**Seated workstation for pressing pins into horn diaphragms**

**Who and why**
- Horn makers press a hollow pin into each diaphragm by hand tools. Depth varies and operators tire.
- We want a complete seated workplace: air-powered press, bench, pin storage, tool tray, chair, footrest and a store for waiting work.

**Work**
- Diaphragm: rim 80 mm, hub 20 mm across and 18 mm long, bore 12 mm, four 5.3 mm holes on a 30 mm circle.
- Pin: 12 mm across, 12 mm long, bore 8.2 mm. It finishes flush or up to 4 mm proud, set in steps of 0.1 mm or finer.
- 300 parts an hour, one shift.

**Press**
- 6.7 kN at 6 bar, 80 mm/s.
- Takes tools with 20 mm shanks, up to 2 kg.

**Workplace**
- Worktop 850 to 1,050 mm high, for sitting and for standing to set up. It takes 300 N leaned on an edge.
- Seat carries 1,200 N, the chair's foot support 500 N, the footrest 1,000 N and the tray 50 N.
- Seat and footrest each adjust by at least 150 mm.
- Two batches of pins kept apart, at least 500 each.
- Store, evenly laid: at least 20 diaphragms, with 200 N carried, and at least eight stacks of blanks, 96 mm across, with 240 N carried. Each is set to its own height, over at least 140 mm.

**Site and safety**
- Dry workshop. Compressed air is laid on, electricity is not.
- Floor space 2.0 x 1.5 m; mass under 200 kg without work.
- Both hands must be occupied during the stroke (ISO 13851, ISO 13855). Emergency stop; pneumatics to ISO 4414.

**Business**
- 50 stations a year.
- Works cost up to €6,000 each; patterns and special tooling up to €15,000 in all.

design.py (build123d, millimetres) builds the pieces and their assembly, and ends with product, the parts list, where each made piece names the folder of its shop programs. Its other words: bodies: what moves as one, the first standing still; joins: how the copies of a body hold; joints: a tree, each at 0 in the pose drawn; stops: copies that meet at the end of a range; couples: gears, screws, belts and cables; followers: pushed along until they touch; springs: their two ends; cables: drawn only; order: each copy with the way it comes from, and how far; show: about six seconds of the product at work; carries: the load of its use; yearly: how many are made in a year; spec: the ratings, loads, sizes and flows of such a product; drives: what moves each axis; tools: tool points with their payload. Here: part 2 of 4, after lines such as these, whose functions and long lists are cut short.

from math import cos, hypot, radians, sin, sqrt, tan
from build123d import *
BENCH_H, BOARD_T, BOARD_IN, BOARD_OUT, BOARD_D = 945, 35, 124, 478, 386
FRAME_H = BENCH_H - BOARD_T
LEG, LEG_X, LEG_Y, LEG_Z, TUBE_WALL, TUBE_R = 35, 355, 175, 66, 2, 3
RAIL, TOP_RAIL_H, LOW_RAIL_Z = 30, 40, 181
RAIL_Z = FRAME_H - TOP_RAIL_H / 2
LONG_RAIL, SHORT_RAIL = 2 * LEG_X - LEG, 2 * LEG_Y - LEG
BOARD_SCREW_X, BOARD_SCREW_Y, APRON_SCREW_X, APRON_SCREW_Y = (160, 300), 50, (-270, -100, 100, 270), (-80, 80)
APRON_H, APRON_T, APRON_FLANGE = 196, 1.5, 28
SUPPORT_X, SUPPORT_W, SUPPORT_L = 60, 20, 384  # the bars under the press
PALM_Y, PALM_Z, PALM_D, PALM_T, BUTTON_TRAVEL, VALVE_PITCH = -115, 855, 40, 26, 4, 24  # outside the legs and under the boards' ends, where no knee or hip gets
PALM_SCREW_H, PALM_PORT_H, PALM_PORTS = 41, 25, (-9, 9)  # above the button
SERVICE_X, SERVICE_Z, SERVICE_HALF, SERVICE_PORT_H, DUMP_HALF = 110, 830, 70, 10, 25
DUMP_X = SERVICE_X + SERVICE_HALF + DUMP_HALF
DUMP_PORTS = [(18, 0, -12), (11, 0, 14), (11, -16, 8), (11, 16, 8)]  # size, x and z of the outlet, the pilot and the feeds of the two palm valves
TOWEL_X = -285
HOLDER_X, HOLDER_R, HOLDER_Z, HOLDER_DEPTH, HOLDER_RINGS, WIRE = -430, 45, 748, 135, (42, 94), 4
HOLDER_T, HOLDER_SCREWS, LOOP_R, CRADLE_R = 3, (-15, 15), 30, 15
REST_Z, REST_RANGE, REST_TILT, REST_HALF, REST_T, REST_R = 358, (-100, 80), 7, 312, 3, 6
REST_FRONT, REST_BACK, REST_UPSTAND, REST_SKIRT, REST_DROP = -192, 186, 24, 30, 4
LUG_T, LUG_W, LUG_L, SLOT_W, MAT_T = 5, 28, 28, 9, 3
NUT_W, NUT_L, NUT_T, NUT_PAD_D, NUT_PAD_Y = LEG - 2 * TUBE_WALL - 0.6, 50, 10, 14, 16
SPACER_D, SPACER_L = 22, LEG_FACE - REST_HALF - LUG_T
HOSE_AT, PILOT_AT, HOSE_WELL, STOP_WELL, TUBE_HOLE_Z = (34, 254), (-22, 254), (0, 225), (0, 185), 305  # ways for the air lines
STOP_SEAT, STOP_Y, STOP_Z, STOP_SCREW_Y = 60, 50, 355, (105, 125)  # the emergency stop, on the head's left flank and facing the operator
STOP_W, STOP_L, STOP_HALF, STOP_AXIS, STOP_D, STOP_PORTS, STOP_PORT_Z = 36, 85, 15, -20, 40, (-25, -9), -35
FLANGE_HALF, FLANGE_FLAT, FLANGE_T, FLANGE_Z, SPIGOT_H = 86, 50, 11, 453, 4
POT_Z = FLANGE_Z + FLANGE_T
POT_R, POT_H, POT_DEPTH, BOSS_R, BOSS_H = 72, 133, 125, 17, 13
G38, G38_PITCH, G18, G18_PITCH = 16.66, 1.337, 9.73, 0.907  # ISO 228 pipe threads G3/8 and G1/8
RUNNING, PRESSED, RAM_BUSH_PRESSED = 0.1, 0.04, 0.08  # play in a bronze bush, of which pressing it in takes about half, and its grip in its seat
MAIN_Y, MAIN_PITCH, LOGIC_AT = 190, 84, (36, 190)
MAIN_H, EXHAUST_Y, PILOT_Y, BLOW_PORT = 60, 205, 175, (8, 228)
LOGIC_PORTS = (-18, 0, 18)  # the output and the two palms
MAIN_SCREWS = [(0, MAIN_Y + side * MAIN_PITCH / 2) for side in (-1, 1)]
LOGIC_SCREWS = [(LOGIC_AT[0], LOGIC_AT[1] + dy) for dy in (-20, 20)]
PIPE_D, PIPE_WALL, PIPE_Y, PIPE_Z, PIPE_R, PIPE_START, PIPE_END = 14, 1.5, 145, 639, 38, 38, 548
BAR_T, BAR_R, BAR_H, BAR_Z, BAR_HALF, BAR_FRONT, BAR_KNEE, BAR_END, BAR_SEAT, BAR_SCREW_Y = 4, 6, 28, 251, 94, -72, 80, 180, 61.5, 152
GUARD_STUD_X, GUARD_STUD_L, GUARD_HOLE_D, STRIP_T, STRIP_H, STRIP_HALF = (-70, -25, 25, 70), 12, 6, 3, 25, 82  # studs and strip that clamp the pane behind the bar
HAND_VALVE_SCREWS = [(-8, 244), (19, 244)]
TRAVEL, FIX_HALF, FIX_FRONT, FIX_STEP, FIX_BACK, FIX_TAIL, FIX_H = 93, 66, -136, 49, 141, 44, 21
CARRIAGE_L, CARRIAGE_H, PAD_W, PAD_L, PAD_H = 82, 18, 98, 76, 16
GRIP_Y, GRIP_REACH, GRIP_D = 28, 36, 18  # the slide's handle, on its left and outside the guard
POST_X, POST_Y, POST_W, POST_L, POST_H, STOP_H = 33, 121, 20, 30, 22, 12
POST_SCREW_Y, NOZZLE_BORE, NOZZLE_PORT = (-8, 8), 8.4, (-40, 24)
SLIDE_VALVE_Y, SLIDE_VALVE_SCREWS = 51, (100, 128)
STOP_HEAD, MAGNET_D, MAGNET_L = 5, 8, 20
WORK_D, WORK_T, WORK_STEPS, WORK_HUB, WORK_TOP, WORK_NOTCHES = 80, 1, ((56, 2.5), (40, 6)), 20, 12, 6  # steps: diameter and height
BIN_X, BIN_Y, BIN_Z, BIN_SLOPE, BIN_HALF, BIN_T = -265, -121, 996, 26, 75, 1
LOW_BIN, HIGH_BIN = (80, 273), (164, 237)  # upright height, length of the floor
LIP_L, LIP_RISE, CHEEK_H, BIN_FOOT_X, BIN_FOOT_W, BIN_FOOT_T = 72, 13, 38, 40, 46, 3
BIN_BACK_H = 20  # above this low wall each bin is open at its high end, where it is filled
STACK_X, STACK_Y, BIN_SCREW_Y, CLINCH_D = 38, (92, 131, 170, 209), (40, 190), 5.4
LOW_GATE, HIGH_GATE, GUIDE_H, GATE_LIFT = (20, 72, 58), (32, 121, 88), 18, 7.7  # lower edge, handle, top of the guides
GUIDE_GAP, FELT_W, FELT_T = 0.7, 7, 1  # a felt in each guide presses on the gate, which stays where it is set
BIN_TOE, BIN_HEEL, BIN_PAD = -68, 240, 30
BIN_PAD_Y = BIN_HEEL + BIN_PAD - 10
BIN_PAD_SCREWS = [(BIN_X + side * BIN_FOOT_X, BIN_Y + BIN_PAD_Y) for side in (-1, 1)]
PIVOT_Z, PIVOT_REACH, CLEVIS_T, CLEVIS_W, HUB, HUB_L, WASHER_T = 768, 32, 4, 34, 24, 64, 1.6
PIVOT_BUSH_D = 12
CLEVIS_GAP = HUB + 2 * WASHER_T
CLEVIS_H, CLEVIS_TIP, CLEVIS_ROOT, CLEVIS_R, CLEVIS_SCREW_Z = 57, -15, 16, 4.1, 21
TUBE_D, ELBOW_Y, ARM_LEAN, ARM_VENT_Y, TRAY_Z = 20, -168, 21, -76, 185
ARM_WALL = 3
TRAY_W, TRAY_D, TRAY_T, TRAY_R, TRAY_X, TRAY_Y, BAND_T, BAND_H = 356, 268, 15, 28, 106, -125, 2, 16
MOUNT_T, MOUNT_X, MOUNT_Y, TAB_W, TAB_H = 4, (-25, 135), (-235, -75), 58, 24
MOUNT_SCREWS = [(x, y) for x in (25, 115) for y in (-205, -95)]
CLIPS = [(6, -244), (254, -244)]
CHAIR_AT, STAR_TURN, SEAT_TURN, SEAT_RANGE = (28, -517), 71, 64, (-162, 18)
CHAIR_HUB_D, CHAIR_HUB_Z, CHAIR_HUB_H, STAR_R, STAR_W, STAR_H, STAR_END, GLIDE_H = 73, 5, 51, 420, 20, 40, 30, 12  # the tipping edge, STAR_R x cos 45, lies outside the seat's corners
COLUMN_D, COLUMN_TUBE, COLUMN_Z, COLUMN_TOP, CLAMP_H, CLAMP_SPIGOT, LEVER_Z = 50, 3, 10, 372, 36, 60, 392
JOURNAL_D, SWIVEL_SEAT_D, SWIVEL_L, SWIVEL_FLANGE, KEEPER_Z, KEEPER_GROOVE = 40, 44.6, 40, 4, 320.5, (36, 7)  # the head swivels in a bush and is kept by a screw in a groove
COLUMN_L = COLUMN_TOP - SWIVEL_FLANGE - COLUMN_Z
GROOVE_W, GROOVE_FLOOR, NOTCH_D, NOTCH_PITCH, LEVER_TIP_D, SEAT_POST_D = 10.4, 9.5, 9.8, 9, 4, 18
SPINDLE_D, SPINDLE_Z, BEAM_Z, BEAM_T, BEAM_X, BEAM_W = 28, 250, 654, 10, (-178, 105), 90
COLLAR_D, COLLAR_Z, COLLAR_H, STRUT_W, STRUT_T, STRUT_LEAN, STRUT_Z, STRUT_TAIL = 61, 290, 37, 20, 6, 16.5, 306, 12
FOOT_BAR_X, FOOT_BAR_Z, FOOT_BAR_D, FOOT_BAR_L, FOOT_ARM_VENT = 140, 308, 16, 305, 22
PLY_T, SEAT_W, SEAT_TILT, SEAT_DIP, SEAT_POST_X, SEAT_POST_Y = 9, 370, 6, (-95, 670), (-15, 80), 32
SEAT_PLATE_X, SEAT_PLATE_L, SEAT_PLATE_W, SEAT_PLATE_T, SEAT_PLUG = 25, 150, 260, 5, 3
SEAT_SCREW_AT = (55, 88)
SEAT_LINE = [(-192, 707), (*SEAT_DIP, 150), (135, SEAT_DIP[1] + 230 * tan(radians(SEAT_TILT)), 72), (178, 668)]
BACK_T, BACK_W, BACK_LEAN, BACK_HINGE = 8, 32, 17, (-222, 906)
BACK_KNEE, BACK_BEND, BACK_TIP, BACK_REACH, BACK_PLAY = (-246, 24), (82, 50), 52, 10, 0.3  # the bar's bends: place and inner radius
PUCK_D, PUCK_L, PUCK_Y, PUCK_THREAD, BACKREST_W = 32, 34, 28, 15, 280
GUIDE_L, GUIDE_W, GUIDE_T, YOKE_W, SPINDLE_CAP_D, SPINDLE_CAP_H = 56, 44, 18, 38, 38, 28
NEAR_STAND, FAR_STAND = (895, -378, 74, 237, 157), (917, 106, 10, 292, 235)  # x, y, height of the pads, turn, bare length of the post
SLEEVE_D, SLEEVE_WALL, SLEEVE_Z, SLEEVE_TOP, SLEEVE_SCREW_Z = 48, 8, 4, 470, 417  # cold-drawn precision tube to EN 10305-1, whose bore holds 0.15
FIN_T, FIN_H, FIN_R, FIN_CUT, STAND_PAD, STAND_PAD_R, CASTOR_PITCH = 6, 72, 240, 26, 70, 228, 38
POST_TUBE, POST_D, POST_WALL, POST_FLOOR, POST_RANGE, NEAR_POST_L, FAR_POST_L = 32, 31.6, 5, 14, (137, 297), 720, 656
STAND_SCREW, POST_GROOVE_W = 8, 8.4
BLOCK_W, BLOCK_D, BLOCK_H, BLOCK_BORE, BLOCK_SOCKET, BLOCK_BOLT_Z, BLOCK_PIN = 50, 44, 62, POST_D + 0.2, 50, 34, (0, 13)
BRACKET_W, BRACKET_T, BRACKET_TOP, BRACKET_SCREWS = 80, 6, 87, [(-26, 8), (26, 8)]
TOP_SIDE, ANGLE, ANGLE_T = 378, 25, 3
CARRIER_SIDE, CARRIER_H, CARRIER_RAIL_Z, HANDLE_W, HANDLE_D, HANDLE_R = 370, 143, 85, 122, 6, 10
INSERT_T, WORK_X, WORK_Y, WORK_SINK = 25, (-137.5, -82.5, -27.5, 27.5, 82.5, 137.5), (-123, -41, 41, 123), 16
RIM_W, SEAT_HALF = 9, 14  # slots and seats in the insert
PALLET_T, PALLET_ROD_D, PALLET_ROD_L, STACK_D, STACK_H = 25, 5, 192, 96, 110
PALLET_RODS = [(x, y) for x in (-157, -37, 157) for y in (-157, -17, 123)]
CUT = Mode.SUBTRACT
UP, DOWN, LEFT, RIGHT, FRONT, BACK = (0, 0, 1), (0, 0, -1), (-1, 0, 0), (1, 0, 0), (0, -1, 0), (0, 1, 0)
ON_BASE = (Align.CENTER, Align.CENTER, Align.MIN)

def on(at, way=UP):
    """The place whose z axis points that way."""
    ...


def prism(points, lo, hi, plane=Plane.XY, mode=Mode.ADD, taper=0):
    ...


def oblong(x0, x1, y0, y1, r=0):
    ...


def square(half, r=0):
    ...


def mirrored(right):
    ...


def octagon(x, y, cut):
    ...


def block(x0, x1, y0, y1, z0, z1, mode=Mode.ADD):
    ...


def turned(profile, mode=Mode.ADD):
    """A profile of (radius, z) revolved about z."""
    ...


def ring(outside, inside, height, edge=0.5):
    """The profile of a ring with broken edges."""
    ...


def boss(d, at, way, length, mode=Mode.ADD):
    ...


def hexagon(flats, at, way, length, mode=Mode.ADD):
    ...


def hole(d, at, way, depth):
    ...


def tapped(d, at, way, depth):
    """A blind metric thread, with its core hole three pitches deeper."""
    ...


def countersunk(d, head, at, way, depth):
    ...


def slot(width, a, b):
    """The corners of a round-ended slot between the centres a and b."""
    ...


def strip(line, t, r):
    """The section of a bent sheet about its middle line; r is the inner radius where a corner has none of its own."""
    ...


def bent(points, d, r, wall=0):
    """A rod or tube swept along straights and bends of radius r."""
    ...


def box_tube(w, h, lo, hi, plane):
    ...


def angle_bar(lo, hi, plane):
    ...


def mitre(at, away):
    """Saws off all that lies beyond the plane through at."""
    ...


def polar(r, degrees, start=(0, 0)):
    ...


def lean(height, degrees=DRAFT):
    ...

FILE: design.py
def top_rail(length, screws):
    """screws: place, hole in the top wall, and the hole below it that the head goes through."""
    with BuildPart() as p:
        box_tube(RAIL, TOP_RAIL_H, -length / 2, length / 2, Plane.YZ)
        for x, d, head in screws:
            for side in (-1, 1):
                hole(d, (side * x, 0, 0), UP, TOP_RAIL_H)
                hole(head, (side * x, 0, 0), DOWN, TOP_RAIL_H)
    return p.part


def long_top_rail():
    return top_rail(LONG_RAIL, [(SUPPORT_X, 11, 18), *((x, 5.2, 11) for x in BOARD_SCREW_X)])


def make_front_rail():
    with BuildPart() as p:
        add(long_top_rail())
        hole(3.3, (TOWEL_X, 0, 0), FRONT, RAIL)
    return p.part


def make_back_rail():
    with BuildPart() as p:
        add(long_top_rail())
        for x in (SERVICE_X, DUMP_X):
            for dx in (-VALVE_PITCH / 2, VALVE_PITCH / 2):
                hole(3.3, (x + dx, 0, 5), BACK, RAIL)
        for x in APRON_SCREW_X:
            hole(3.3, (x, 0, 0), DOWN, TOP_RAIL_H)
    return p.part


def make_side_rail():
    with BuildPart() as p:
        add(top_rail(SHORT_RAIL, [(BOARD_SCREW_Y, 5.2, 11)]))
        for x in APRON_SCREW_Y:
            hole(3.3, (x, 0, 0), DOWN, TOP_RAIL_H)
        for d, places, above in ((3.3, (-VALVE_PITCH / 2, VALVE_PITCH / 2), PALM_SCREW_H), (12, PALM_PORTS, PALM_PORT_H)):  # the palm valve's screws and tubes
            for dx in places:
                hole(d, (PALM_Y + dx, -RAIL / 2, PALM_Z + above - RAIL_Z), BACK, RAIL)
    return p.part


def low_rail(length):
    with BuildPart() as p:
        box_tube(RAIL, RAIL, -length / 2, length / 2, Plane.YZ)
        hole(4, (0, 0, 0), DOWN, RAIL)  # vent
    return p.part


def make_long_low_rail():
    return low_rail(LONG_RAIL)


def make_short_low_rail():
    return low_rail(SHORT_RAIL)


def board(side, screws=()):
    with BuildPart() as p:
        block(*sorted((side * BOARD_IN, side * BOARD_OUT)), -BOARD_D / 2, BOARD_D / 2, 0, BOARD_T)
        for x, y in [*((x, y) for x in BOARD_SCREW_X for y in (-LEG_Y, LEG_Y)), (LEG_X, -BOARD_SCREW_Y), (LEG_X, BOARD_SCREW_Y)]:
            hole(3.4, (side * x, y, 0), UP, 26)
        for x, y in screws:
            hole(3, (x, y, BOARD_T), DOWN, 24)
    return p.part


def make_left_board():
    return board(-1, BIN_PAD_SCREWS)


def make_right_board():
    return board(1)


def apron(length, screws, notches=()):
    y, t = RAIL / 2 - APRON_T / 2, APRON_T
    with BuildPart() as p:
        prism(strip([(y - APRON_FLANGE, -t / 2), (y, -t / 2), (y, t / 2 - APRON_H), (y - 12, t / 2 - APRON_H)], t, 1.5), 1 - length / 2, length / 2 - 1, Plane.YZ)
        for x in screws:
            hole(4.5, (x, 0, 0), DOWN, t)
        for x in notches:
            prism(slot(18, (x, -1), (x, -RAIL)), -t, 0, mode=CUT)
    return p.part


def make_side_apron():
    return apron(SHORT_RAIL, APRON_SCREW_Y)


def make_back_apron():
    with BuildPart() as p:
        add(apron(LONG_RAIL, APRON_SCREW_X, (-SUPPORT_X, SUPPORT_X)))
        for d, x, z in ((16, SERVICE_X, SERVICE_Z + SERVICE_PORT_H), (52, DUMP_X, SERVICE_Z)):  # the fittings of service unit and dump valve reach through it
            hole(d, (x, 0, z - FRAME_H + TOP_RAIL_H), BACK, RAIL)
    return p.part


def make_footrest_pan():
    t, x, relief = REST_T, REST_HALF - REST_T / 2, REST_T + REST_R + 2
    with BuildPart() as p:
        prism(strip([(-x, REST_UPSTAND), (-x, -t / 2), (x, -t / 2), (x, REST_UPSTAND)], t, REST_R), REST_FRONT + relief, REST_BACK - relief, Plane.XZ.rotated((0, 0, 180)))
        skirts = [(REST_FRONT, -REST_SKIRT), (REST_FRONT, -t / 2), (REST_BACK, -t / 2), (REST_BACK, -REST_SKIRT)]
        prism(strip(skirts, t, REST_R), relief - REST_HALF, REST_HALF - relief, Plane.YZ)
        hole(20, (-REST_HALF, 2 - LEG_Y, REST_UPSTAND + 1), RIGHT, 2 * REST_HALF)
    return p.part


def make_footrest_mat():
    with BuildPart() as p:
        prism(oblong(12 - REST_HALF, REST_HALF - 12, REST_FRONT + 12, REST_BACK - 12, 5), 0, MAT_T)
    return p.part


def make_footrest_lug():
    with BuildPart() as p:
        prism(oblong(-LUG_W / 2, LUG_W / 2, -LUG_W / 2, LUG_L + 8, 8), 0, LUG_T)
        hole(9, (0, 0, 0), UP, LUG_T)
    return p.part


def make_footrest_spacer():
    with BuildPart() as p:
        boss(SPACER_D, (0, 0, 0), UP, SPACER_L)
        hole(8.5, (0, 0, 0), UP, SPACER_L)
    return p.part


def make_sliding_nut():
    with BuildPart() as p:
        block(-NUT_W / 2, NUT_W / 2, -NUT_L / 2, NUT_L / 2, -NUT_T / 2, NUT_T / 2)
        chamfer(p.faces().filter_by(Axis.Z).edges(), 1)
        hole(8, (0, 0, -NUT_T / 2), UP, NUT_T)
    return p.part


HOLDER_BACK = -LEG_X - LEG / 2 - HOLDER_T - HOLDER_X - WIRE / 2
LOOP_LINE = [(HOLDER_BACK, 4, 0), (HOLDER_BACK, HOLDER_R, 0), (-70, HOLDER_R, 0), (-70, -HOLDER_R, 0), (HOLDER_BACK, -HOLDER_R, 0), (HOLDER_BACK, -4, 0)]
CRADLE_LINE = [(0, side * (HOLDER_R + WIRE), z) for side, z in ((-1, 3), (-1, -HOLDER_DEPTH), (1, -HOLDER_DEPTH), (1, 3))]


def make_holder_loop():
    with BuildPart() as p:
        bent(LOOP_LINE, WIRE, LOOP_R)
    return p.part


def make_holder_cradle():
    with BuildPart() as p:
        bent(CRADLE_LINE, WIRE, CRADLE_R)
    return p.part


def make_holder_ring():
    with BuildPart() as p:
        Torus(HOLDER_R, WIRE / 2)
    return p.part


def make_holder_plate():
    with BuildPart() as p:
        prism(oblong(-15, 15, -24, 24, 4), 0, HOLDER_T)
        for y in HOLDER_SCREWS:
            hole(4.5, (0, y, 0), UP, HOLDER_T)
    return p.part


# ---------------------------------------------------------------- bins
def bin_front(height):
    """The point of a bin's upright front at that height, as y and z on the slope."""
    return polar(height, 90 - BIN_SLOPE)


def bin_body(height, length, screws):
    t, x, (y, top) = BIN_T, BIN_HALF - BIN_T / 2, bin_front(height)
    tip = polar(LIP_L, 180 - BIN_SLOPE - LIP_RISE)
    with BuildPart() as p:
        prism(strip([(-x, 2 * t + 0.5), (-x, t / 2), (x, t / 2), (x, 2 * t + 0.5)], t, t), -length + 3, -3, Plane.XZ)
        side = [(-2, 2 * t + 0.5), (length, 2 * t + 0.5), (length, top), (y, top), bin_front(CHEEK_H), (tip[0] + 6, tip[1] + 2, 1), (tip[0] + 4, tip[1] - 1)]
        prism(side, BIN_HALF - t, BIN_HALF, Plane.YZ)
        prism(side, -BIN_HALF, t - BIN_HALF, Plane.YZ)
        prism(strip([tip, (0, t / 2), (length - t / 2, t / 2), (length - t / 2, BIN_BACK_H)], t, t), 3 - BIN_HALF, BIN_HALF - 3, Plane.YZ)
        for d, x, y in screws:
            hole(d, (x, y, 0), UP, t)
    return p.part


def make_low_bin():
    return bin_body(*LOW_BIN, [(CLINCH_D, x, y) for x in (-BIN_FOOT_X, BIN_FOOT_X) for y in BIN_SCREW_Y])


def make_high_bin():
    return bin_body(*HIGH_BIN, [(4.5, x, STACK_Y[2]) for x in (-STACK_X, STACK_X)])


def bin_cover(height, length, opening, rim):
    t, (y, top), (y0, z0) = BIN_T, bin_front(height), bin_front(opening)
    inward = polar(t / 2, -BIN_SLOPE)
    corner = (y + t / 2 * tan(radians(45 - BIN_SLOPE / 2)), top - t / 2)
    with BuildPart() as p:
        line = [(y0 + inward[0], z0 + inward[1]), corner, (length - t / 2, top - t / 2)]
        prism(strip(line + [(length - t / 2, top + rim)] * bool(rim), t, t), t - BIN_HALF, BIN_HALF - t, Plane.YZ)
    return p.part


def make_low_bin_cover():
    y, top = bin_front(LOW_BIN[0])
    with BuildPart() as p:
        add(bin_cover(*LOW_BIN, CHEEK_H, 0))
        for x in (-STACK_X, STACK_X):
            hole(CLINCH_D, (x, y + STACK_Y[2], top), DOWN, BIN_T)
    return p.part


def make_high_bin_cover():
    top = bin_front(HIGH_BIN[0])[1]
    with BuildPart() as p:
        add(bin_cover(*HIGH_BIN, 2 * CHEEK_H, 6))
        for x in (-STACK_X, STACK_X):
            for y in STACK_Y:
                prism(slot(9, (x, y - 4), (x, y + 4)), top - BIN_T, top, mode=CUT)
    return p.part


def bin_gate(low, handle, shoulder):
    t = BIN_T
    with BuildPart() as p:
        prism(strip([(-t / 2, low), (-t / 2, handle), (-12, handle)], t, t), 1.5 - BIN_HALF, BIN_HALF - 1.5, Plane.YZ)
        block(-BIN_HALF - 2, BIN_HALF + 2, -t, 0, shoulder, shoulder + 8)  # the ears rest on the guides
    return p.part


def make_low_gate():
    return bin_gate(*LOW_GATE)


def make_high_gate():
    return bin_gate(*HIGH_GATE)


def make_gate_guide():
    t, lip = BIN_T, -1.5 * BIN_T - GUIDE_GAP
    with BuildPart() as p:
        prism(strip([(t / 2, 16), (t / 2, lip), (-9, lip)], t, 0.5), -GUIDE_H / 2, GUIDE_H / 2)
    return p.part


def make_bin_foot():
    t, floor = BIN_FOOT_T, BENCH_H - BIN_Z
    under = t / 2 / cos(radians(BIN_SLOPE))
    with BuildPart() as p:
        line = [(BIN_TOE, floor), *((y, lean(y, BIN_SLOPE) - under) for y in (BIN_TOE, BIN_HEEL)), (BIN_HEEL, floor + t / 2), (BIN_HEEL + BIN_PAD, floor + t / 2)]
        prism(strip(line, t, t), -BIN_FOOT_W / 2, BIN_FOOT_W / 2, Plane.YZ)
        into = (0, *polar(1, BIN_SLOPE - 90))
        for d, y in ((5, -45), *((4.5, y) for y in BIN_SCREW_Y)):
            hole(d, (0, *polar(y, BIN_SLOPE)), into, t)
        hole(4.5, (0, BIN_PAD_Y, floor), UP, t)
    return p.part


# ---------------------------------------------------------------- swing tray
def make_tray_clevis():
    """Drawn on its side: y is the pivot's axis."""
    back, gap, top = PIVOT_REACH + CLEVIS_T, CLEVIS_GAP / 2, CLEVIS_H / 2
    half = [(back, top, 1), (CLEVIS_ROOT, top, 2), (CLEVIS_ROOT, gap + CLEVIS_T, CLEVIS_R), (CLEVIS_TIP, gap + CLEVIS_T, 1), (CLEVIS_TIP, gap, 1), (PIVOT_REACH, gap, CLEVIS_R)]
    with BuildPart() as p:
        prism([*half, *((x, -y, r) for x, y, r in reversed(half))], -CLEVIS_W / 2, CLEVIS_W / 2)
        hole(8.2, (0, -top, 0), BACK, CLEVIS_H)
        for y in (-CLEVIS_SCREW_Z, CLEVIS_SCREW_Z):
            tapped(8, (back, y, 0), LEFT, 12)
    return p.part


def make_tray_hub():
    with BuildPart() as p:
        block(-HUB / 2, HUB / 2, -HUB_L / 2, HUB_L / 2, -HUB / 2, HUB / 2)
        hole(PIVOT_BUSH_D, (0, 0, HUB / 2), DOWN, HUB)
    return p.part


def make_pivot_bush():
    with BuildPart() as p:
        turned(ring(PIVOT_BUSH_D + PRESSED, 8.1, HUB - 0.5, 0.3))
    return p.part


ARM_MITRE = (90 + ARM_LEAN) / 2
TRAY_ARM_L, RISER_L = -ELBOW_Y - HUB_L / 2, (TRAY_Z - MOUNT_T) / cos(radians(ARM_LEAN))


def arm_tube(length, start, end):
    with BuildPart() as p:
        boss(TUBE_D, (0, 0, -TUBE_D), UP, length + 2 * TUBE_D)
        hole(TUBE_D - 2 * ARM_WALL, (0, 0, -TUBE_D), UP, length + 2 * TUBE_D)
        mitre((0, 0, 0), (0, lean(1, start), -1))
        mitre((0, 0, length), (0, -lean(1, end), 1))
    return p.part


def make_tray_arm():
    with BuildPart() as p:
        add(arm_tube(TRAY_ARM_L, 0, -ARM_MITRE))
        hole(5, (0, 0, -ARM_VENT_Y - HUB_L / 2), RIGHT, TUBE_D)  # vent
    return p.part


def make_tray_riser():
    return arm_tube(RISER_L, ARM_MITRE, ARM_LEAN)


def make_tray_mount():
    t, (x0, x1), (y0, y1) = MOUNT_T, MOUNT_X, MOUNT_Y
    with BuildPart() as p:
        prism(oblong(x0, x1, y0 + 10, y1, 0), -t, 0)
        prism(strip([(y0 + 12, -t / 2), (y0 - 8, -t / 2), (y0 - 8, -t - TAB_H)], t, t), x1 - TAB_W, x1, Plane.YZ)
        hole(10, (x1 - TAB_W / 2, y0, -t - TAB_H + 10), FRONT, 20)
        for x, y in MOUNT_SCREWS:
            countersunk(4.4, 8.2, (x, y, -t), UP, t)
    return p.part


def make_tray_board():
    x, y = TRAY_W / 2, TRAY_D / 2
    with BuildPart() as p:
        prism(mirrored([(x, -y, TRAY_R), (x, y)]), 0, TRAY_T)
        for u, v in MOUNT_SCREWS + CLIPS:
            hole(2.8, (u - TRAY_X, v - TRAY_Y, 0), UP, 12)
    return p.part


BAND_LINE = mirrored([((TRAY_W + BAND_T) / 2, y) for y in (TRAY_D / 2, -(TRAY_D + BAND_T) / 2)])


def make_tray_band():
    with BuildPart() as p:
        prism(strip(BAND_LINE, BAND_T, TRAY_R), 0, BAND_H)
    return p.part


# ---------------------------------------------------------------- chair
def make_chair_hub():
    with BuildPart() as p:
        turned(ring(CHAIR_HUB_D, COLUMN_D + 0.2, CHAIR_HUB_H, 1.5))
    return p.part


STAR_ARM_L = STAR_R - STAR_END / 2 - CHAIR_HUB_D / 2
STAR_END_H = STAR_H + 5


def make_star_arm():
    with BuildPart() as p:
        box_tube(STAR_W, STAR_H, 0, STAR_ARM_L, Plane.YZ)
        hole(4, (STAR_ARM_L / 2, 0, 0), DOWN, STAR_H)  # vent
    return p.part


def make_star_end():
    with BuildPart() as p:
        box_tube(STAR_END, STAR_END, 0, STAR_END_H, Plane.XY)
    return p.part


def make_chair_column():
    with BuildPart() as p:
        boss(COLUMN_D, (0, 0, 0), UP, COLUMN_L)
        hole(COLUMN_D - 2 * COLUMN_TUBE, (0, 0, 0), UP, COLUMN_L)
        hole(SWIVEL_SEAT_D, (0, 0, COLUMN_L), DOWN, SWIVEL_L + 1)
        hole(6, (0, 0, KEEPER_Z - COLUMN_Z), LEFT, COLUMN_D)
    return p.part


def make_swivel_bush():
    bore, seat, r, top = JOURNAL_D / 2 + 0.15, SWIVEL_SEAT_D / 2 + PRESSED, COLUMN_D / 2, SWIVEL_FLANGE + SWIVEL_L
    with BuildPart() as p:
        turned([(bore + 0.5, 0), (r - 0.5, 0), (r, 0.5), (r, SWIVEL_FLANGE), (seat, SWIVEL_FLANGE), (seat, top - 0.5), (seat - 0.5, top), (bore + 0.5, top), (bore, top - 0.5), (bore, 0.5)])
    return p.part


KEEPER_ENDS = [KEEPER_Z - COLUMN_TOP + side * KEEPER_GROOVE[1] / 2 for side in (-1, 1)]


def make_column_head():
    bore, spigot, r = SPINDLE_D / 2 + 0.1, JOURNAL_D / 2, COLUMN_D / 2
    with BuildPart() as p:
        turned([(bore, -CLAMP_SPIGOT), (spigot - 1, -CLAMP_SPIGOT), (spigot, 1 - CLAMP_SPIGOT), (spigot, 0), (r, 0), (r, CLAMP_H - 1), (r - 1, CLAMP_H), (bore + 1, CLAMP_H), (bore, CLAMP_H - 1)])
        turned(oblong(KEEPER_GROOVE[0] / 2, r, *KEEPER_ENDS), CUT)
        hole(10, (0, 0, LEVER_Z - COLUMN_TOP), RIGHT, r)
    return p.part


GROOVE_ENDS = (-(GROOVE_W - 10) / 2, (GROOVE_W - 10) / 2)
SPINDLE_GROOVE = [LEVER_Z - SPINDLE_Z - z + end for z, end in zip(SEAT_RANGE, GROOVE_ENDS)]
NOTCHES = [LEVER_Z - SPINDLE_Z - z for z in range(SEAT_RANGE[0], SEAT_RANGE[1] + 1, NOTCH_PITCH)]


def make_spindle():
    with BuildPart() as p:
        boss(SPINDLE_D, (0, 0, 0), UP, BEAM_Z - SPINDLE_Z)
        prism(slot(GROOVE_W, *((0, z) for z in SPINDLE_GROOVE)), GROOVE_FLOOR, SPINDLE_D, Plane.YZ, CUT)
        for z in NOTCHES:  # the countersinks run into each other, so the lever's cone always slips into one, in steps of 9
            with Locations(on((GROOVE_FLOOR, 0, z), LEFT)):
                Cone(NOTCH_D / 2, 0, NOTCH_D / 2, align=ON_BASE, mode=CUT)
    return p.part


def make_spindle_cap():
    with BuildPart() as p:
        turned(ring(SPINDLE_CAP_D, SPINDLE_D + 0.2, SPINDLE_CAP_H, 1))
    return p.part


def make_seat_beam():
    with BuildPart() as p:
        right = [(GUIDE_W / 2, BEAM_X[0], 2), (GUIDE_W / 2, BEAM_X[0] + GUIDE_L - 16, 8), (BEAM_W / 2, BEAM_X[0] + GUIDE_L, 8), (BEAM_W / 2, BEAM_X[1], 8)]
        prism([(x, y, r) for y, x, r in mirrored(right)], 0, BEAM_T)
    return p.part


def seat_under(x):
    """Where the seat's straight middle has its underside, near x."""
    return x, SEAT_DIP[1] + lean(x - SEAT_DIP[0], SEAT_TILT) - PLY_T / 2 / cos(radians(SEAT_TILT))


def seat_post_length(x):
    return (seat_under(x)[1] - BEAM_Z - BEAM_T) / cos(radians(SEAT_TILT))


def seat_post(x):
    length = seat_post_length(x)
    with BuildPart() as p:
        boss(SEAT_POST_D, (0, 0, -SEAT_PLUG), DOWN, length)
        mitre((0, 0, -length), (-lean(1, SEAT_TILT), 0, -1))
    return p.part


def make_rear_seat_post():
    return seat_post(SEAT_POST_X[0])


def make_front_seat_post():
    return seat_post(SEAT_POST_X[1])


def ply_shell(line, width, corners):
    """A plywood shell bent along line, with the corner radii of its first and its last end."""
    with BuildPart() as p:
        prism(strip(line, PLY_T, 0), -width / 2, width / 2, Plane.XZ)
        for (x, z), r in zip((line[0], line[-1]), corners):
            fillet([e for e in p.edges() if hypot(e.center().X - x, e.center().Z - z) < 0.01 and abs(e.length - PLY_T) < 0.01], r)
    return p.part


SEAT_POSTS = [Pos(seat_under(x)[0], y, seat_under(x)[1]) * Rot(0, -SEAT_TILT, 0) for x in SEAT_POST_X for y in (-SEAT_POST_Y, SEAT_POST_Y)]
SEAT_PLATE_AT = Pos(SEAT_PLATE_X, 0, seat_under(SEAT_PLATE_X)[1]) * Rot(0, -SEAT_TILT, 0)
SEAT_HOLES = [(x * SEAT_SCREW_AT[0], y * SEAT_SCREW_AT[1]) for x in (-1, 1) for y in (-1, 1)]
SEAT_SCREWS = [SEAT_PLATE_AT * Pos(x, y, PLY_T) for x, y in SEAT_HOLES]

def make_seat_plate():
    """Carries the shell over most of its width; the four posts are plug-welded into it."""
    with BuildPart() as p:
        prism(oblong(-SEAT_PLATE_L / 2, SEAT_PLATE_L / 2, -SEAT_PLATE_W / 2, SEAT_PLATE_W / 2, 15), -SEAT_PLATE_T, 0)
        for post in SEAT_POSTS:
            hole(SEAT_POST_D + 0.2, (SEAT_PLATE_AT.inverse() * post).position, DOWN, SEAT_PLATE_T)
        for x, y in SEAT_HOLES:
            hole(6, (x, y, 0), DOWN, SEAT_PLATE_T)
    return p.part


def make_seat():
    with BuildPart() as p:
        add(ply_shell(SEAT_LINE, SEAT_W, (50, 22)))
        for place in SEAT_SCREWS:
            countersunk(6.6, 13.6, place.position, -Plane(place).z_dir, PLY_T)
    return p.part


def make_chair_collar():
    with BuildPart() as p:
        turned(ring(COLLAR_D, COLUMN_D + 1, COLLAR_H, 1))
    return p.part


STRUT_L = (BEAM_Z - STRUT_Z) / cos(radians(STRUT_LEAN))


def make_seat_strut():
    with BuildPart() as p:
        block(-STRUT_W / 2, STRUT_W / 2, -STRUT_T / 2, STRUT_T / 2, -STRUT_TAIL, STRUT_L + STRUT_W)
        mitre((0, 0, STRUT_L), (lean(1, STRUT_LEAN), 0, 1))
    return p.part


FOOT_ARM_L = FOOT_BAR_X + 14 - COLLAR_D / 2


def make_foot_arm():
    with BuildPart() as p:
        box_tube(STAR_W, RAIL, 0, FOOT_ARM_L, Plane.YZ)
        hole(FOOT_BAR_D + 0.2, (FOOT_BAR_X - COLLAR_D / 2, -STAR_W, 0), BACK, 2 * STAR_W)
        hole(6, (FOOT_ARM_VENT, 0, 0), FRONT, STAR_W)  # vent
    return p.part


def make_foot_bar():
    with BuildPart() as p:
        boss(FOOT_BAR_D, (0, 0, -FOOT_BAR_L / 2), UP, FOOT_BAR_L)
        chamfer(p.edges().filter_by(GeomType.CIRCLE), 1)
    return p.part


BACK_END = -SPINDLE_CAP_D / 2 - BACK_REACH
BACK_LINE = [(BACK_END, BEAM_Z - BACK_T / 2), (BACK_KNEE[0], BEAM_Z - BACK_T / 2, BACK_KNEE[1]), (*polar(-BACK_BEND[0], 90 + BACK_LEAN, BACK_HINGE), BACK_BEND[1]),
             polar(BACK_TIP, 90 + BACK_LEAN, BACK_HINGE)]
BACK_PLANE = Plane(origin=(BACK_HINGE[0], 0, BACK_HINGE[1]), x_dir=BACK, z_dir=(cos(radians(BACK_LEAN)), 0, sin(radians(BACK_LEAN))))


def make_back_bar():
    with BuildPart() as p:
        prism(strip(BACK_LINE, BACK_T, 0), -BACK_W / 2, BACK_W / 2, Plane.XZ)
    return p.part


def bar_way():
    """The groove for the back bar in a block's top, and the thread of the screw that sets it."""
    block(-BACK_W / 2 - BACK_PLAY, BACK_W / 2 + BACK_PLAY, -GUIDE_L, GUIDE_L, -BACK_T - BACK_PLAY, 0, CUT)
    hole(8, (0, 0, 0), DOWN, GUIDE_T)


def make_bar_guide():
    with BuildPart() as p:
        block(-GUIDE_W / 2, GUIDE_W / 2, -GUIDE_L / 2, GUIDE_L / 2, -GUIDE_T, 0)
        bar_way()
    return p.part


def make_back_yoke():
    with BuildPart() as p:
        prism(slot(YOKE_W, (-PUCK_Y, 0), (PUCK_Y, 0)), -GUIDE_T, 0)
        bar_way()
        for x in (-PUCK_Y, PUCK_Y):
            hole(6.6, (x, 0, 0), DOWN, GUIDE_T)
            hole(11, (x, 0, -GUIDE_T), UP, 6)
    return p.part


def make_back_mount():
    with BuildPart() as p:
        turned([(2.5, 0), (PUCK_D / 2 - 0.4, 0), (PUCK_D / 2, 0.4), (PUCK_D / 2, PUCK_L - 0.4), (PUCK_D / 2 - 0.4, PUCK_L), (2.5, PUCK_L)])
        hole(6, (0, 0, 0), UP, PUCK_THREAD)
        hole(6, (0, 0, PUCK_L), DOWN, PUCK_THREAD)
    return p.part


BACKREST_LINE = [(0, 178), (0, -52, 90), polar(72, -118, (0, -52))]


def make_backrest():
    with BuildPart() as p:
        add(ply_shell(BACKREST_LINE, BACKREST_W, (48, 42)))
        for y in (-PUCK_Y, PUCK_Y):
            countersunk(6.6, 13.6, (PLY_T / 2, y, 0), LEFT, PLY_T)
    return p.part


# ---------------------------------------------------------------- stands
def make_stand_sleeve():
    with BuildPart() as p:
        boss(SLEEVE_D, (0, 0, SLEEVE_Z), UP, SLEEVE_TOP - SLEEVE_Z)
        hole(SLEEVE_D - 2 * SLEEVE_WALL, (0, 0, 0), UP, SLEEVE_TOP)
        hole(STAND_SCREW, (0, 0, SLEEVE_SCREW_Z), RIGHT, SLEEVE_D)
    return p.part


def make_stand_fin():
    r = SLEEVE_D / 2
    with BuildPart() as p:
        prism([(r, 0), (FIN_R, 0), (FIN_R, FIN_H - FIN_CUT - 8, 4), (FIN_R - FIN_CUT, FIN_H - 3, 4), (r, FIN_H)], -FIN_T / 2, FIN_T / 2, Plane.XZ)
    return p.part


CASTOR_HOLES = [(x * CASTOR_PITCH / 2, y * CASTOR_PITCH / 2) for x in (-1, 1) for y in (-1, 1)]


def make_stand_pad():
    with BuildPart() as p:
        prism(octagon(STAND_PAD / 2 + 4, STAND_PAD / 2, 10), 0, FIN_T)
        for x, y in CASTOR_HOLES:
            hole(6, (x, y, 0), UP, FIN_T)
    return p.part


POST_GROOVE = [SLEEVE_SCREW_Z - SLEEVE_TOP - bare + end for bare, end in zip(POST_RANGE, GROOVE_ENDS)]


def stand_post(length, turn):
    """Origin where the post leaves the head block; turn: where its groove looks."""
    with BuildPart() as p:
        boss(POST_D, (0, 0, BLOCK_SOCKET), DOWN, length)
        hole(POST_TUBE - 2 * POST_WALL, (0, 0, BLOCK_SOCKET), DOWN, length)
        prism(slot(POST_GROOVE_W, *((0, z) for z in POST_GROOVE)), POST_FLOOR, POST_D, Plane.YZ, CUT)
        hole(10.5, (*polar(-POST_D, 90 - turn), BLOCK_BOLT_Z), (*polar(1, 90 - turn), 0), 2 * POST_D)
    return p.part


def make_near_post():
    return stand_post(NEAR_POST_L, NEAR_STAND[3])


def make_far_post():
    return stand_post(FAR_POST_L, FAR_STAND[3])


def make_head_block():
    with BuildPart() as p:
        block(-BLOCK_W / 2, BLOCK_W / 2, -BLOCK_D / 2, BLOCK_D / 2, 0, BLOCK_H)
        hole(BLOCK_BORE, (0, 0, 0), UP, BLOCK_SOCKET)
        hole(10.5, (0, -BLOCK_D, BLOCK_BOLT_Z), BACK, 2 * BLOCK_D)
        hole(5, (BLOCK_PIN[0], -BLOCK_D / 2, BLOCK_PIN[1]), BACK, BLOCK_D / 2)
    return p.part


def make_head_bracket():
    t, y = BRACKET_T, -(BLOCK_D + BRACKET_T) / 2
    with BuildPart() as p:
        prism(strip([(y, 2), (y, BRACKET_TOP - t / 2), (30, BRACKET_TOP - t / 2)], t, 8), -BRACKET_W / 2, BRACKET_W / 2, Plane.YZ)
        hole(10.5, (0, 0, BLOCK_BOLT_Z), FRONT, BLOCK_D)
        hole(5, (BLOCK_PIN[0], 0, BLOCK_PIN[1]), FRONT, BLOCK_D)
        for x, y in BRACKET_SCREWS:
            hole(9, (x, y, BRACKET_TOP), DOWN, t)
    return p.part


def make_cross_bar():
    with BuildPart() as p:
        block(-BRACKET_W / 2, BRACKET_W / 2, -TOP_SIDE / 2, TOP_SIDE / 2, 0, BRACKET_T)
        for x, y in BRACKET_SCREWS:
            hole(9, (x, y, 0), UP, BRACKET_T)
    return p.part


def make_top_angle():
    with BuildPart() as p:
        angle_bar(-TOP_SIDE / 2, TOP_SIDE / 2, Plane.YZ)
        for side in (-1, 1):
            mitre((side * TOP_SIDE / 2, 0, 0), (side, 1, 0))
    return p.part


def make_carrier_post():
    with BuildPart() as p:
        angle_bar(0, CARRIER_H, Plane.XY)
    return p.part


def make_carrier_rail():
    with BuildPart() as p:
        angle_bar(ANGLE - CARRIER_SIDE / 2, CARRIER_SIDE / 2 - ANGLE, Plane.YZ)
    return p.part


HANDLE_LINE = [(side * x, y, z) for side, way in ((-1, 1), (1, -1)) for x, y, z in [(HANDLE_W / 2 - 36, 0, 0), (HANDLE_W / 2, 0, 0), (HANDLE_W / 2, -12, 32)][::way]]


def make_carrier_handle():
    with BuildPart() as p:
        bent(HANDLE_LINE, HANDLE_D, HANDLE_R)
    return p.part


def make_carrier_insert():
    with BuildPart() as p:
        prism(square(CARRIER_SIDE / 2 - ANGLE_T - 1, 4), 0, INSERT_T)
        for x in WORK_X:
            prism(slot(RIM_W, (x, WORK_Y[0] - WORK_D / 2), (x, WORK_Y[-1] + WORK_D / 2)), 0, INSERT_T, mode=CUT)
            for y in WORK_Y:
                prism(oblong(x - SEAT_HALF, x + SEAT_HALF, y - WORK_HUB / 2 - 1, y + WORK_HUB / 2 + 1, RIM_W / 2), INSERT_T - WORK_SINK, INSERT_T, mode=CUT)
    return p.part


def make_pallet():
    with BuildPart() as p:
        prism(square(CARRIER_SIDE / 2, 6), 0, PALLET_T)
        for x, y in PALLET_RODS:
            hole(PALLET_ROD_D, (x, y, 0), UP, PALLET_T)
        for x, y in BRACKET_SCREWS:
            hole(20, (x, y, 0), UP, PALLET_T)
    return p.part


def make_pallet_rod():
    with BuildPart() as p:
        boss(PALLET_ROD_D, (0, 0, 0), UP, PALLET_ROD_L)
        chamfer(p.edges().filter_by(GeomType.CIRCLE), 0.5)
    return p.part


# ---------------------------------------------------------------- bought parts
HEX = {4: (7, 2.8, 3.2), 6: (10, 4, 5.2), 8: (13, 5.3, 6.8), 10: (16, 6.4, 8.4), 16: (24, 10, 14.8)}  # across flats, head, nut


def shank(d, length, tip):
    turned([(0, 0), (d / 2, 0), (d / 2, tip[1] - length), (tip[0], -length), (0, -length)])


def cap_screw(d, length):
    with BuildPart() as p:
        r = {5: 4.25, 6: 5, 8: 6.5, 10: 8}[d]
        turned([(0, 0), (r, 0), (r, 0.9 * d), (r - 0.1 * d, d), (0, d)])
        shank(d, length, (d / 2 - 0.6, 0.6))
        hexagon(0.8 * d, (0, 0, d), DOWN, 0.55 * d, CUT)
    return p.part


def hex_bolt(d, length):
    with BuildPart() as p:
        hexagon(HEX[d][0], (0, 0, 0), UP, HEX[d][1])
        shank(d, length, (d / 2 - 0.6, 0.6))
    return p.part


def pan_screw(d, length, tapping=False):
    r, h = (0.95 * d, 0.83 * d) if tapping else ({3: 2.8, 5: 4.75}.get(d, d), {2: 1.6, 3: 2.4, 4: 3.1, 5: 3.7}[d])
    with BuildPart() as p:
        turned([(0, 0), (r, 0), (r, h, 0.55 * h), (0, h)])
        shank(d, length, (0.1 * d, 0.8 * d) if tapping else (0.38 * d, 0.12 * d))
        for w, l in ((0.1, 0.5), (0.5, 0.1)):
            block(-w * d, w * d, -l * d, l * d, h / 2, h, CUT)
    return p.part


def button_screw(d, length):
    with BuildPart() as p:
        turned([(0, 0), (0.875 * d, 0), (0.875 * d, 0.15 * d), (0.38 * d, 0.55 * d), (0, 0.55 * d)])
        shank(d, length, (d / 2 - 0.6, 0.6))
        hexagon(0.6 * d, (0, 0, 0.55 * d), DOWN, 0.35 * d, CUT)
    return p.part


def flat_screw(d, length, wood=False):
    r = d if wood else 1.12 * d
    with BuildPart() as p:
        turned([(0, 0), (r, 0), (d / 2, d / 2 - r), (0, d / 2 - r)])
        shank(d, length, (0.04 * d, 1.2 * d) if wood else (d / 2 - 0.6, 0.6))
        hexagon(0.6 * d, (0, 0, 0), DOWN, 0.35 * d, CUT)
    return p.part


def set_screw(d, length):
    with BuildPart() as p:
        shank(d, length, (d / 2 - 0.6, 0.6))
        hexagon(d / 2, (0, 0, 0), DOWN, d / 2, CUT)
    return p.part


def nut(d, flats=None, height=None):
    with BuildPart() as p:
        hexagon(flats or HEX[d][0], (0, 0, 0), UP, height or HEX[d][2])
        hole(d, (0, 0, 0), UP, 2 * d)
    return p.part


def lock_nut(d):
    (flats, head, height), top = HEX[d], {6: 7, 8: 9.2}[d]
    with BuildPart() as p:
        add(nut(d))
        turned([(d / 2, height), (0.47 * flats, height), (0.4 * flats, top), (d / 2, top)])
    return p.part


def clinch_nut():
    with BuildPart() as p:
        turned([(2, -0.9), (CLINCH_D / 2, -0.9), (CLINCH_D / 2, 0), (3.95, 0), (3.95, 2), (2, 2)])
    return p.part


def washer(outside, inside, height):
    with BuildPart() as p:
        boss(outside, (0, 0, 0), UP, height)
        hole(inside, (0, 0, 0), UP, height)
    return p.part


def dowel(d, length):
    with BuildPart() as p:
        boss(d, (0, 0, 0), UP, length)
        chamfer(p.edges().filter_by(GeomType.CIRCLE), d / 10)
    return p.part


def o_ring(bore, cord):
    with BuildPart() as p:
        Torus((bore + cord) / 2, cord / 2)
    return p.part


def make_elbow():
    z = PIPE_Z - POT_Z - POT_H - BOSS_H
    with BuildPart() as p:
        boss(G38, (0, 0, 0), DOWN, 10)
        hexagon(22, (0, 0, 0), UP, 8)
        turned([(0, 8), (10.5, 8), (10.5, 13), (8.5, 15), (8.5, z + 9, 5), (0, z + 9)])
        boss(16, (0, 0, z), BACK, 30)
        hexagon(25, (0, 28, z), BACK, 26)
        hole(PIPE_D, (0, PIPE_START, z), BACK, 20)
        hole(11, (0, 0, z), BACK, PIPE_START)
        hole(10, (0, 0, z), DOWN, z + 10)
    return p.part


def make_breather():
    with BuildPart() as p:
        boss(G18, (0, 0, 0), DOWN, 7)
        hexagon(13, (0, 0, 0), UP, 4)
        turned([(0, 4), (6, 4), (5, 11, 2), (0, 11)])
    return p.part


def make_main_valve():
    with BuildPart() as p:
        prism(oblong(-20, 20, -57, 57, 3), 0, MAIN_H)
        prism(oblong(-10, HOSE_AT[0] + 11, 57, HOSE_AT[1] - MAIN_Y + 11, 3), 22, 44)
        boss(18, (HOSE_AT[0], HOSE_AT[1] - MAIN_Y, 22), DOWN, 10)
        for x, y in ((0, PILOT_Y), BLOW_PORT):  # the pilot, and a tap on the exhaust
            boss(11, (x, y - MAIN_Y, MAIN_H), UP, 12)
        for y in (PIPE_Y, EXHAUST_Y):
            hole(G38, (0, y - MAIN_Y, MAIN_H), DOWN, 12)
        for x, y in MAIN_SCREWS:
            hole(6, (x, y - MAIN_Y, 0), UP, 12)
    return p.part


def make_throttle():
    seat = PIPE_END - FLANGE_Z - MAIN_H
    with BuildPart() as p:
        boss(G38, (0, 0, 0), DOWN, 10)
        hexagon(22, (0, 0, 0), UP, seat + 12)
        boss(12, (0, 0, 18), RIGHT, 26)
        hole(PIPE_D, (0, 0, seat), UP, 12)
        hole(10, (0, 0, seat), DOWN, seat + 10)
    return p.part


def make_silencer():
    with BuildPart() as p:
        boss(G38, (0, 0, 0), DOWN, 10)
        turned([(0, 0), (12.5, 0), (12.5, 56, 3), (0, 56)])
    return p.part


def make_two_hand_unit():
    with BuildPart() as p:
        prism(oblong(-12, 12, -35, 35, 2), 0, 66)
        for y in LOGIC_PORTS:
            boss(11, (0, y, 66), UP, 10)
        for x, y in LOGIC_SCREWS:
            hole(6, (0, y - LOGIC_AT[1], 0), UP, 12)
    return p.part


NOZZLE_STUD = POST_L + 9


def make_blow_nozzle():
    """Pushed through its post and held by a nut."""
    reach, (y, z) = POST_Y - POST_L / 2 - CARRIAGE_L / 2 - 3, NOZZLE_PORT
    with BuildPart() as p:
        boss(8, (0, 0, 0), BACK, NOZZLE_STUD)
        hexagon(12, (0, 0, 0), FRONT, 6)
        boss(5, (0, 0, 0), FRONT, reach)
        boss(14, (0, y, -4), UP, 14)
        boss(9, (0, y, 0), UP, z)
        hole(2, (0, y, 0), FRONT, reach)
        hole(4, (0, y, -1), UP, z + 1)
    return p.part


def make_guard_stud():
    with BuildPart() as p:
        turned([(0, 0), (2.75, 0), (2.75, 0.8), (2, 0.8), (2, GUARD_STUD_L - 0.4), (1.6, GUARD_STUD_L), (0, GUARD_STUD_L)])
    return p.part


def make_grommet():
    with BuildPart() as p:
        turned([(3.5, -TUBE_WALL - 2), (5.8, -TUBE_WALL - 2), (7, -TUBE_WALL), (6, -TUBE_WALL), (6, 0), (7.5, 0), (7.5, 1.5), (3.5, 1.5)])
    return p.part


def make_slide_handle():
    with BuildPart() as p:
        shank(6, 10, (2.4, 0.6))
        hexagon(10, (0, 0, 0), UP, 5)
        boss(8, (0, 0, 0), UP, GRIP_REACH)
        with Locations((0, 0, GRIP_REACH)):
            Sphere(GRIP_D / 2)
    return p.part


def make_banjo():
    with BuildPart() as p:
        boss(G18, (0, 0, 0), DOWN, 6)
        turned([(0, 0), (7, 0, 1.5), (7, 13, 1.5), (0, 13)])
        hexagon(11, (0, 0, 13), UP, 4)
        boss(8, (0, 0, 7), BACK, 15)
        boss(11, (0, 14, 7), BACK, 9)
    return p.part


SLIDE_VALVE_L, SLIDE_VALVE_H, SLIDE_PORT_Y, PLUNGER_Z, PLUNGER_TRAVEL = FIX_BACK - SLIDE_VALVE_Y, 30, 75, 11, 3


def make_slide_valve():
    with BuildPart() as p:
        prism(oblong(-15, 15, 0, SLIDE_VALVE_L, 2), 0, SLIDE_VALVE_H)
        hole(6.1, (0, 0, PLUNGER_Z), BACK, 13)
        hole(G18, (0, SLIDE_PORT_Y, SLIDE_VALVE_H), DOWN, 8)
        for y in SLIDE_VALVE_SCREWS:
            hole(6, (0, y - SLIDE_VALVE_Y, 0), UP, 9)
        for y in (27, 57):
            boss(8, (15, y, 24), RIGHT, 2)
        boss(11, (0, SLIDE_VALVE_L, SLIDE_VALVE_H / 2), BACK, 10)  # inlet
        boss(20, (15, 42, 11), RIGHT, 1.5)
        hole(16, (15, 42, 11), RIGHT, 1.5)
    return p.part


def make_stop_screw():
    with BuildPart() as p:
        turned([(0, 0), (6.5, 0), (6.5, STOP_HEAD, 0.5), (0, STOP_HEAD)])
        shank(8, 80, (3.4, 0.6))
        block(-1, 1, -7, 7, STOP_HEAD - 2, STOP_HEAD, CUT)
    return p.part


def make_valve_plunger():
    with BuildPart() as p:
        boss(6, (0, 0, 0), BACK, SLIDE_VALVE_Y - CARRIAGE_L / 2 + 13)
    return p.part


HAND_PORT_Y, HAND_VALVE_X, HAND_PIVOT, HAND_BALL, HAND_BALL_D = 5, BAR_HALF - BAR_T - 8, (-4, -14, 0), (0, -24, 22), 22


def make_hand_valve():
    x, y, z = HAND_PIVOT
    with BuildPart() as p:
        block(-8, 8, -20, 32, -BAR_H / 2, BAR_H / 2)
        block(x - 2.6, x + 2.6, -20, y + 5, z - 5, BAR_H / 2, CUT)
        hole(3.1, (-8, y, z), RIGHT, 9)
        for side in (-1, 1):
            hole(G18, (0, HAND_PORT_Y, side * BAR_H / 2), (0, 0, -side), 7)
        for y, z in HAND_VALVE_SCREWS:
            hole(4, (8, y, z - BAR_Z), LEFT, 10)
    return p.part


def make_hand_lever():
    """Drawn up, at run; pushed down it blocks the stroke for setting."""
    with BuildPart() as p:
        boss(3, (-4, 0, 0), RIGHT, 8)
        boss(8, (-2.5, 0, 0), RIGHT, 5)
        boss(4, (0, 0, 0), HAND_BALL, Vector(HAND_BALL).length)
        with Locations(HAND_BALL):
            Sphere(HAND_BALL_D / 2)
    return p.part


def make_grease_nipple():
    with BuildPart() as p:
        boss(6, (0, 0, 0), DOWN, 5)
        hexagon(9, (0, 0, 0), UP, 3)
        turned([(0, 3), (2.2, 3), (2.2, 5), (3.2, 6.5), (2, 9), (0, 9)])
    return p.part


def make_palm_valve():
    with BuildPart() as p:
        prism(oblong(-20, 20, -20, PALM_SCREW_H + 8, 3), 0, PALM_T)
        hole(8.1, (0, 0, PALM_T), DOWN, 6 + BUTTON_TRAVEL)
        for x in PALM_PORTS:
            boss(11, (x, PALM_PORT_H, 0), DOWN, 10)
        for x in (-VALVE_PITCH / 2, VALVE_PITCH / 2):
            hole(4.5, (x, PALM_SCREW_H, 0), UP, PALM_T)
    return p.part


def make_stop_valve():
    with BuildPart() as p:
        prism(oblong(0, STOP_L, -STOP_HALF, STOP_HALF, 3), -STOP_W, 0, Plane.YZ)
        block(STOP_PORTS[0] - 7, STOP_PORTS[1] + 7, 10, 30, STOP_PORT_Z - 7, -STOP_HALF)
        hole(8.1, (STOP_AXIS, 0, 0), BACK, 6 + BUTTON_TRAVEL)
        for x in STOP_PORTS:
            boss(11, (x, 10, STOP_PORT_Z), FRONT, 10)
        for y in STOP_SCREW_Y:
            hole(6.6, (0, y - STOP_Y, 0), LEFT, STOP_W)
    return p.part


def make_palm_button():
    with BuildPart() as p:
        turned([(0, -6), (4, -6), (4, 6), (PALM_D / 2, 6), (PALM_D / 2, 14, 4), (0, 14)])
    return p.part


def make_stop_button():
    with BuildPart() as p:  # a mushroom that latches, and is pulled to release
        turned([(0, -6), (4, -6), (4, 6), (11, 6), (11, 13), (STOP_D / 2, 14), (STOP_D / 2, 21, 4), (10, 24, 20), (0, 24)])
    return p.part


def rail_bracket(z):
    """The lug by which a module of the air supply hangs on the back rail."""
    block(-22, 22, 0, 4, z + 22, 10)
    block(-22, 22, 0, 8, z + 22, z + 26)
    for x in (-VALVE_PITCH / 2, VALVE_PITCH / 2):
        hole(4.5, (x, 0, 0), BACK, 4)


def make_service_unit():
    z = SERVICE_Z - RAIL_Z - 5
    with BuildPart() as p:
        prism(oblong(-SERVICE_HALF, SERVICE_HALF, 4, 54, 4), z - 22, z + 22)
        rail_bracket(z)
        for x, cap, height in ((0, 36, 32), (46, 18, 22)):  # filter with regulator, and lubricator
            boss(40, (x, 29, z - 22), DOWN, 80)
            boss(cap, (x, 29, z + 22), UP, height)
        boss(30, (-48, 29, z + 22), UP, 16)
        boss(40, (0, 54, z), BACK, 22)
        boss(20, (-SERVICE_HALF, 29, z), LEFT, 18)
        boss(11, (0, 4, z + SERVICE_PORT_H), FRONT, 14)
    return p.part


def make_dump_valve():
    """Flanged to the service unit's outlet."""
    z = SERVICE_Z - RAIL_Z - 5
    with BuildPart() as p:
        prism(oblong(-DUMP_HALF, DUMP_HALF, 4, 54, 4), z - 22, z + 22)
        rail_bracket(z)
        boss(36, (0, 29, z + 22), UP, 18)
        boss(25, (0, 29, z - 22), DOWN, 56)
        for d, x, above in DUMP_PORTS:
            boss(d, (x, 4, z + above), FRONT, 14)
    return p.part


def make_towel_holder():
    with BuildPart() as p:
        turned([(2.25, 0), (20, 0), (20, 8), (18, 9), (18, 24, 4), (6, 24), (6, 4), (2.25, 4)])
    return p.part


def make_ball_knob():
    with BuildPart() as p:
        shank(8, 40, (3.4, 0.6))
        hexagon(13, (0, 0, 0), UP, 11)  # for a spanner
        with Locations((0, 0, 20)):
            Sphere(12)
    return p.part


def make_star_knob():
    with BuildPart() as p:
        turned([(0, 0), (3.4, 0), (4, 0.6), (4, 18), (8, 18), (8, 33), (25, 33, 2), (25, 41, 4), (0, 43)])
        with PolarLocations(27, 4, 45):
            Cylinder(13, 100, mode=CUT)
    return p.part


def make_hand_wheel():
    with BuildPart() as p:
        turned([(0, 0), (3.4, 0), (4, 0.6), (4, 12), (8, 12), (8, 27), (24, 27, 2), (24, 36, 2), (0, 36)])
        with PolarLocations(25, 16):
            Cylinder(2.5, 100, mode=CUT)
    return p.part


LEVER_CONE = (10 - LEVER_TIP_D) / 2


def make_clamp_lever():
    with BuildPart() as p:
        with Locations(on((0, 0, 0), RIGHT)):
            Cone(LEVER_TIP_D / 2, 5, LEVER_CONE, align=ON_BASE)
        boss(10, (LEVER_CONE, 0, 0), RIGHT, 21)
        boss(16, (23, 0, 0), RIGHT, 12)
        boss(7, (28, 0, 0), (13, 0, 33), 30)
        with Locations((41, 0, 33)):
            Sphere(15)
    return p.part


def make_gate_felt():
    with BuildPart() as p:
        block(-1.5 - FELT_W, -1.5, -BIN_T - GUIDE_GAP, FELT_T - BIN_T - GUIDE_GAP, 1 - GUIDE_H / 2, GUIDE_H / 2 - 1)
    return p.part


def make_nut_pad():
    """Drawn squeezed: it keeps a sliding nut where it was pushed to while the screw is out."""
    with BuildPart() as p:
        boss(NUT_PAD_D, (0, NUT_PAD_Y, NUT_T / 2), UP, LEG - 2 * TUBE_WALL - NUT_T + 0.2)
    return p.part


def tube_plug(glide):
    with BuildPart() as p:
        prism(square(STAR_END / 2 - TUBE_WALL, TUBE_R - TUBE_WALL), -12, 0)
        if glide:
            turned([(0, 0), (14, 0), (13, GLIDE_H, 2), (0, GLIDE_H)])
        else:
            prism(square(STAR_END / 2, TUBE_R), 0, 3)
    return p.part


def make_arm_cap():
    with BuildPart() as p:
        prism(oblong(TUBE_WALL - STAR_W / 2, STAR_W / 2 - TUBE_WALL, TUBE_WALL - RAIL / 2, RAIL / 2 - TUBE_WALL, TUBE_R - TUBE_WALL), -5.5, 0, Plane.YZ)
        prism(oblong(-STAR_W / 2, STAR_W / 2, -RAIL / 2, RAIL / 2, TUBE_R), 0, 2, Plane.YZ)
    return p.part


def make_tool_clip():
    with BuildPart() as p:
        prism(mirrored([(12, 0), (12, -8), (15, -15, 8), (10, -28, 2), (4, -27), (6.5, -17, 4), (4, -8)]), -7, 7, Plane.XZ)
        countersunk(4.2, 8, (0, 0, -5), UP, 5)
        hole(8, (0, 0, -5), DOWN, 25)
    return p.part


CASTOR_H, WHEEL_D, CASTOR_TRAIL = NEAR_STAND[2], 50, -16


def make_castor_fork():
    axle = WHEEL_D / 2 - CASTOR_H
    with BuildPart() as p:
        prism(square(25, 5), -2, 0)
        boss(36, (0, 0, 0), DOWN, 14)
        for y in (-12, 10):
            prism([(-16, -12), (13, -12), (CASTOR_TRAIL + 7, axle - 7, 5), (CASTOR_TRAIL - 8, axle - 7, 5)], y, y + 2, Plane.XZ)
        boss(6, (CASTOR_TRAIL, -12, axle), BACK, 24)
        block(CASTOR_TRAIL - 34, -14, -10, 10, -14, -12)  # brake pedal
        for x, y in CASTOR_HOLES:
            hole(6.6, (x, y, 0), DOWN, 2)
    return p.part


def make_castor_wheel():
    with BuildPart() as p:
        turned([(3.05, -9.5), (WHEEL_D / 2, -9.5, 4), (WHEEL_D / 2, 9.5, 4), (3.05, 9.5)])
    return p.part


def make_rubber_foot():
    with BuildPart() as p:
        turned([(0, 0), (25, 0), (23, -FAR_STAND[2]), (0, -FAR_STAND[2])])
    return p.part
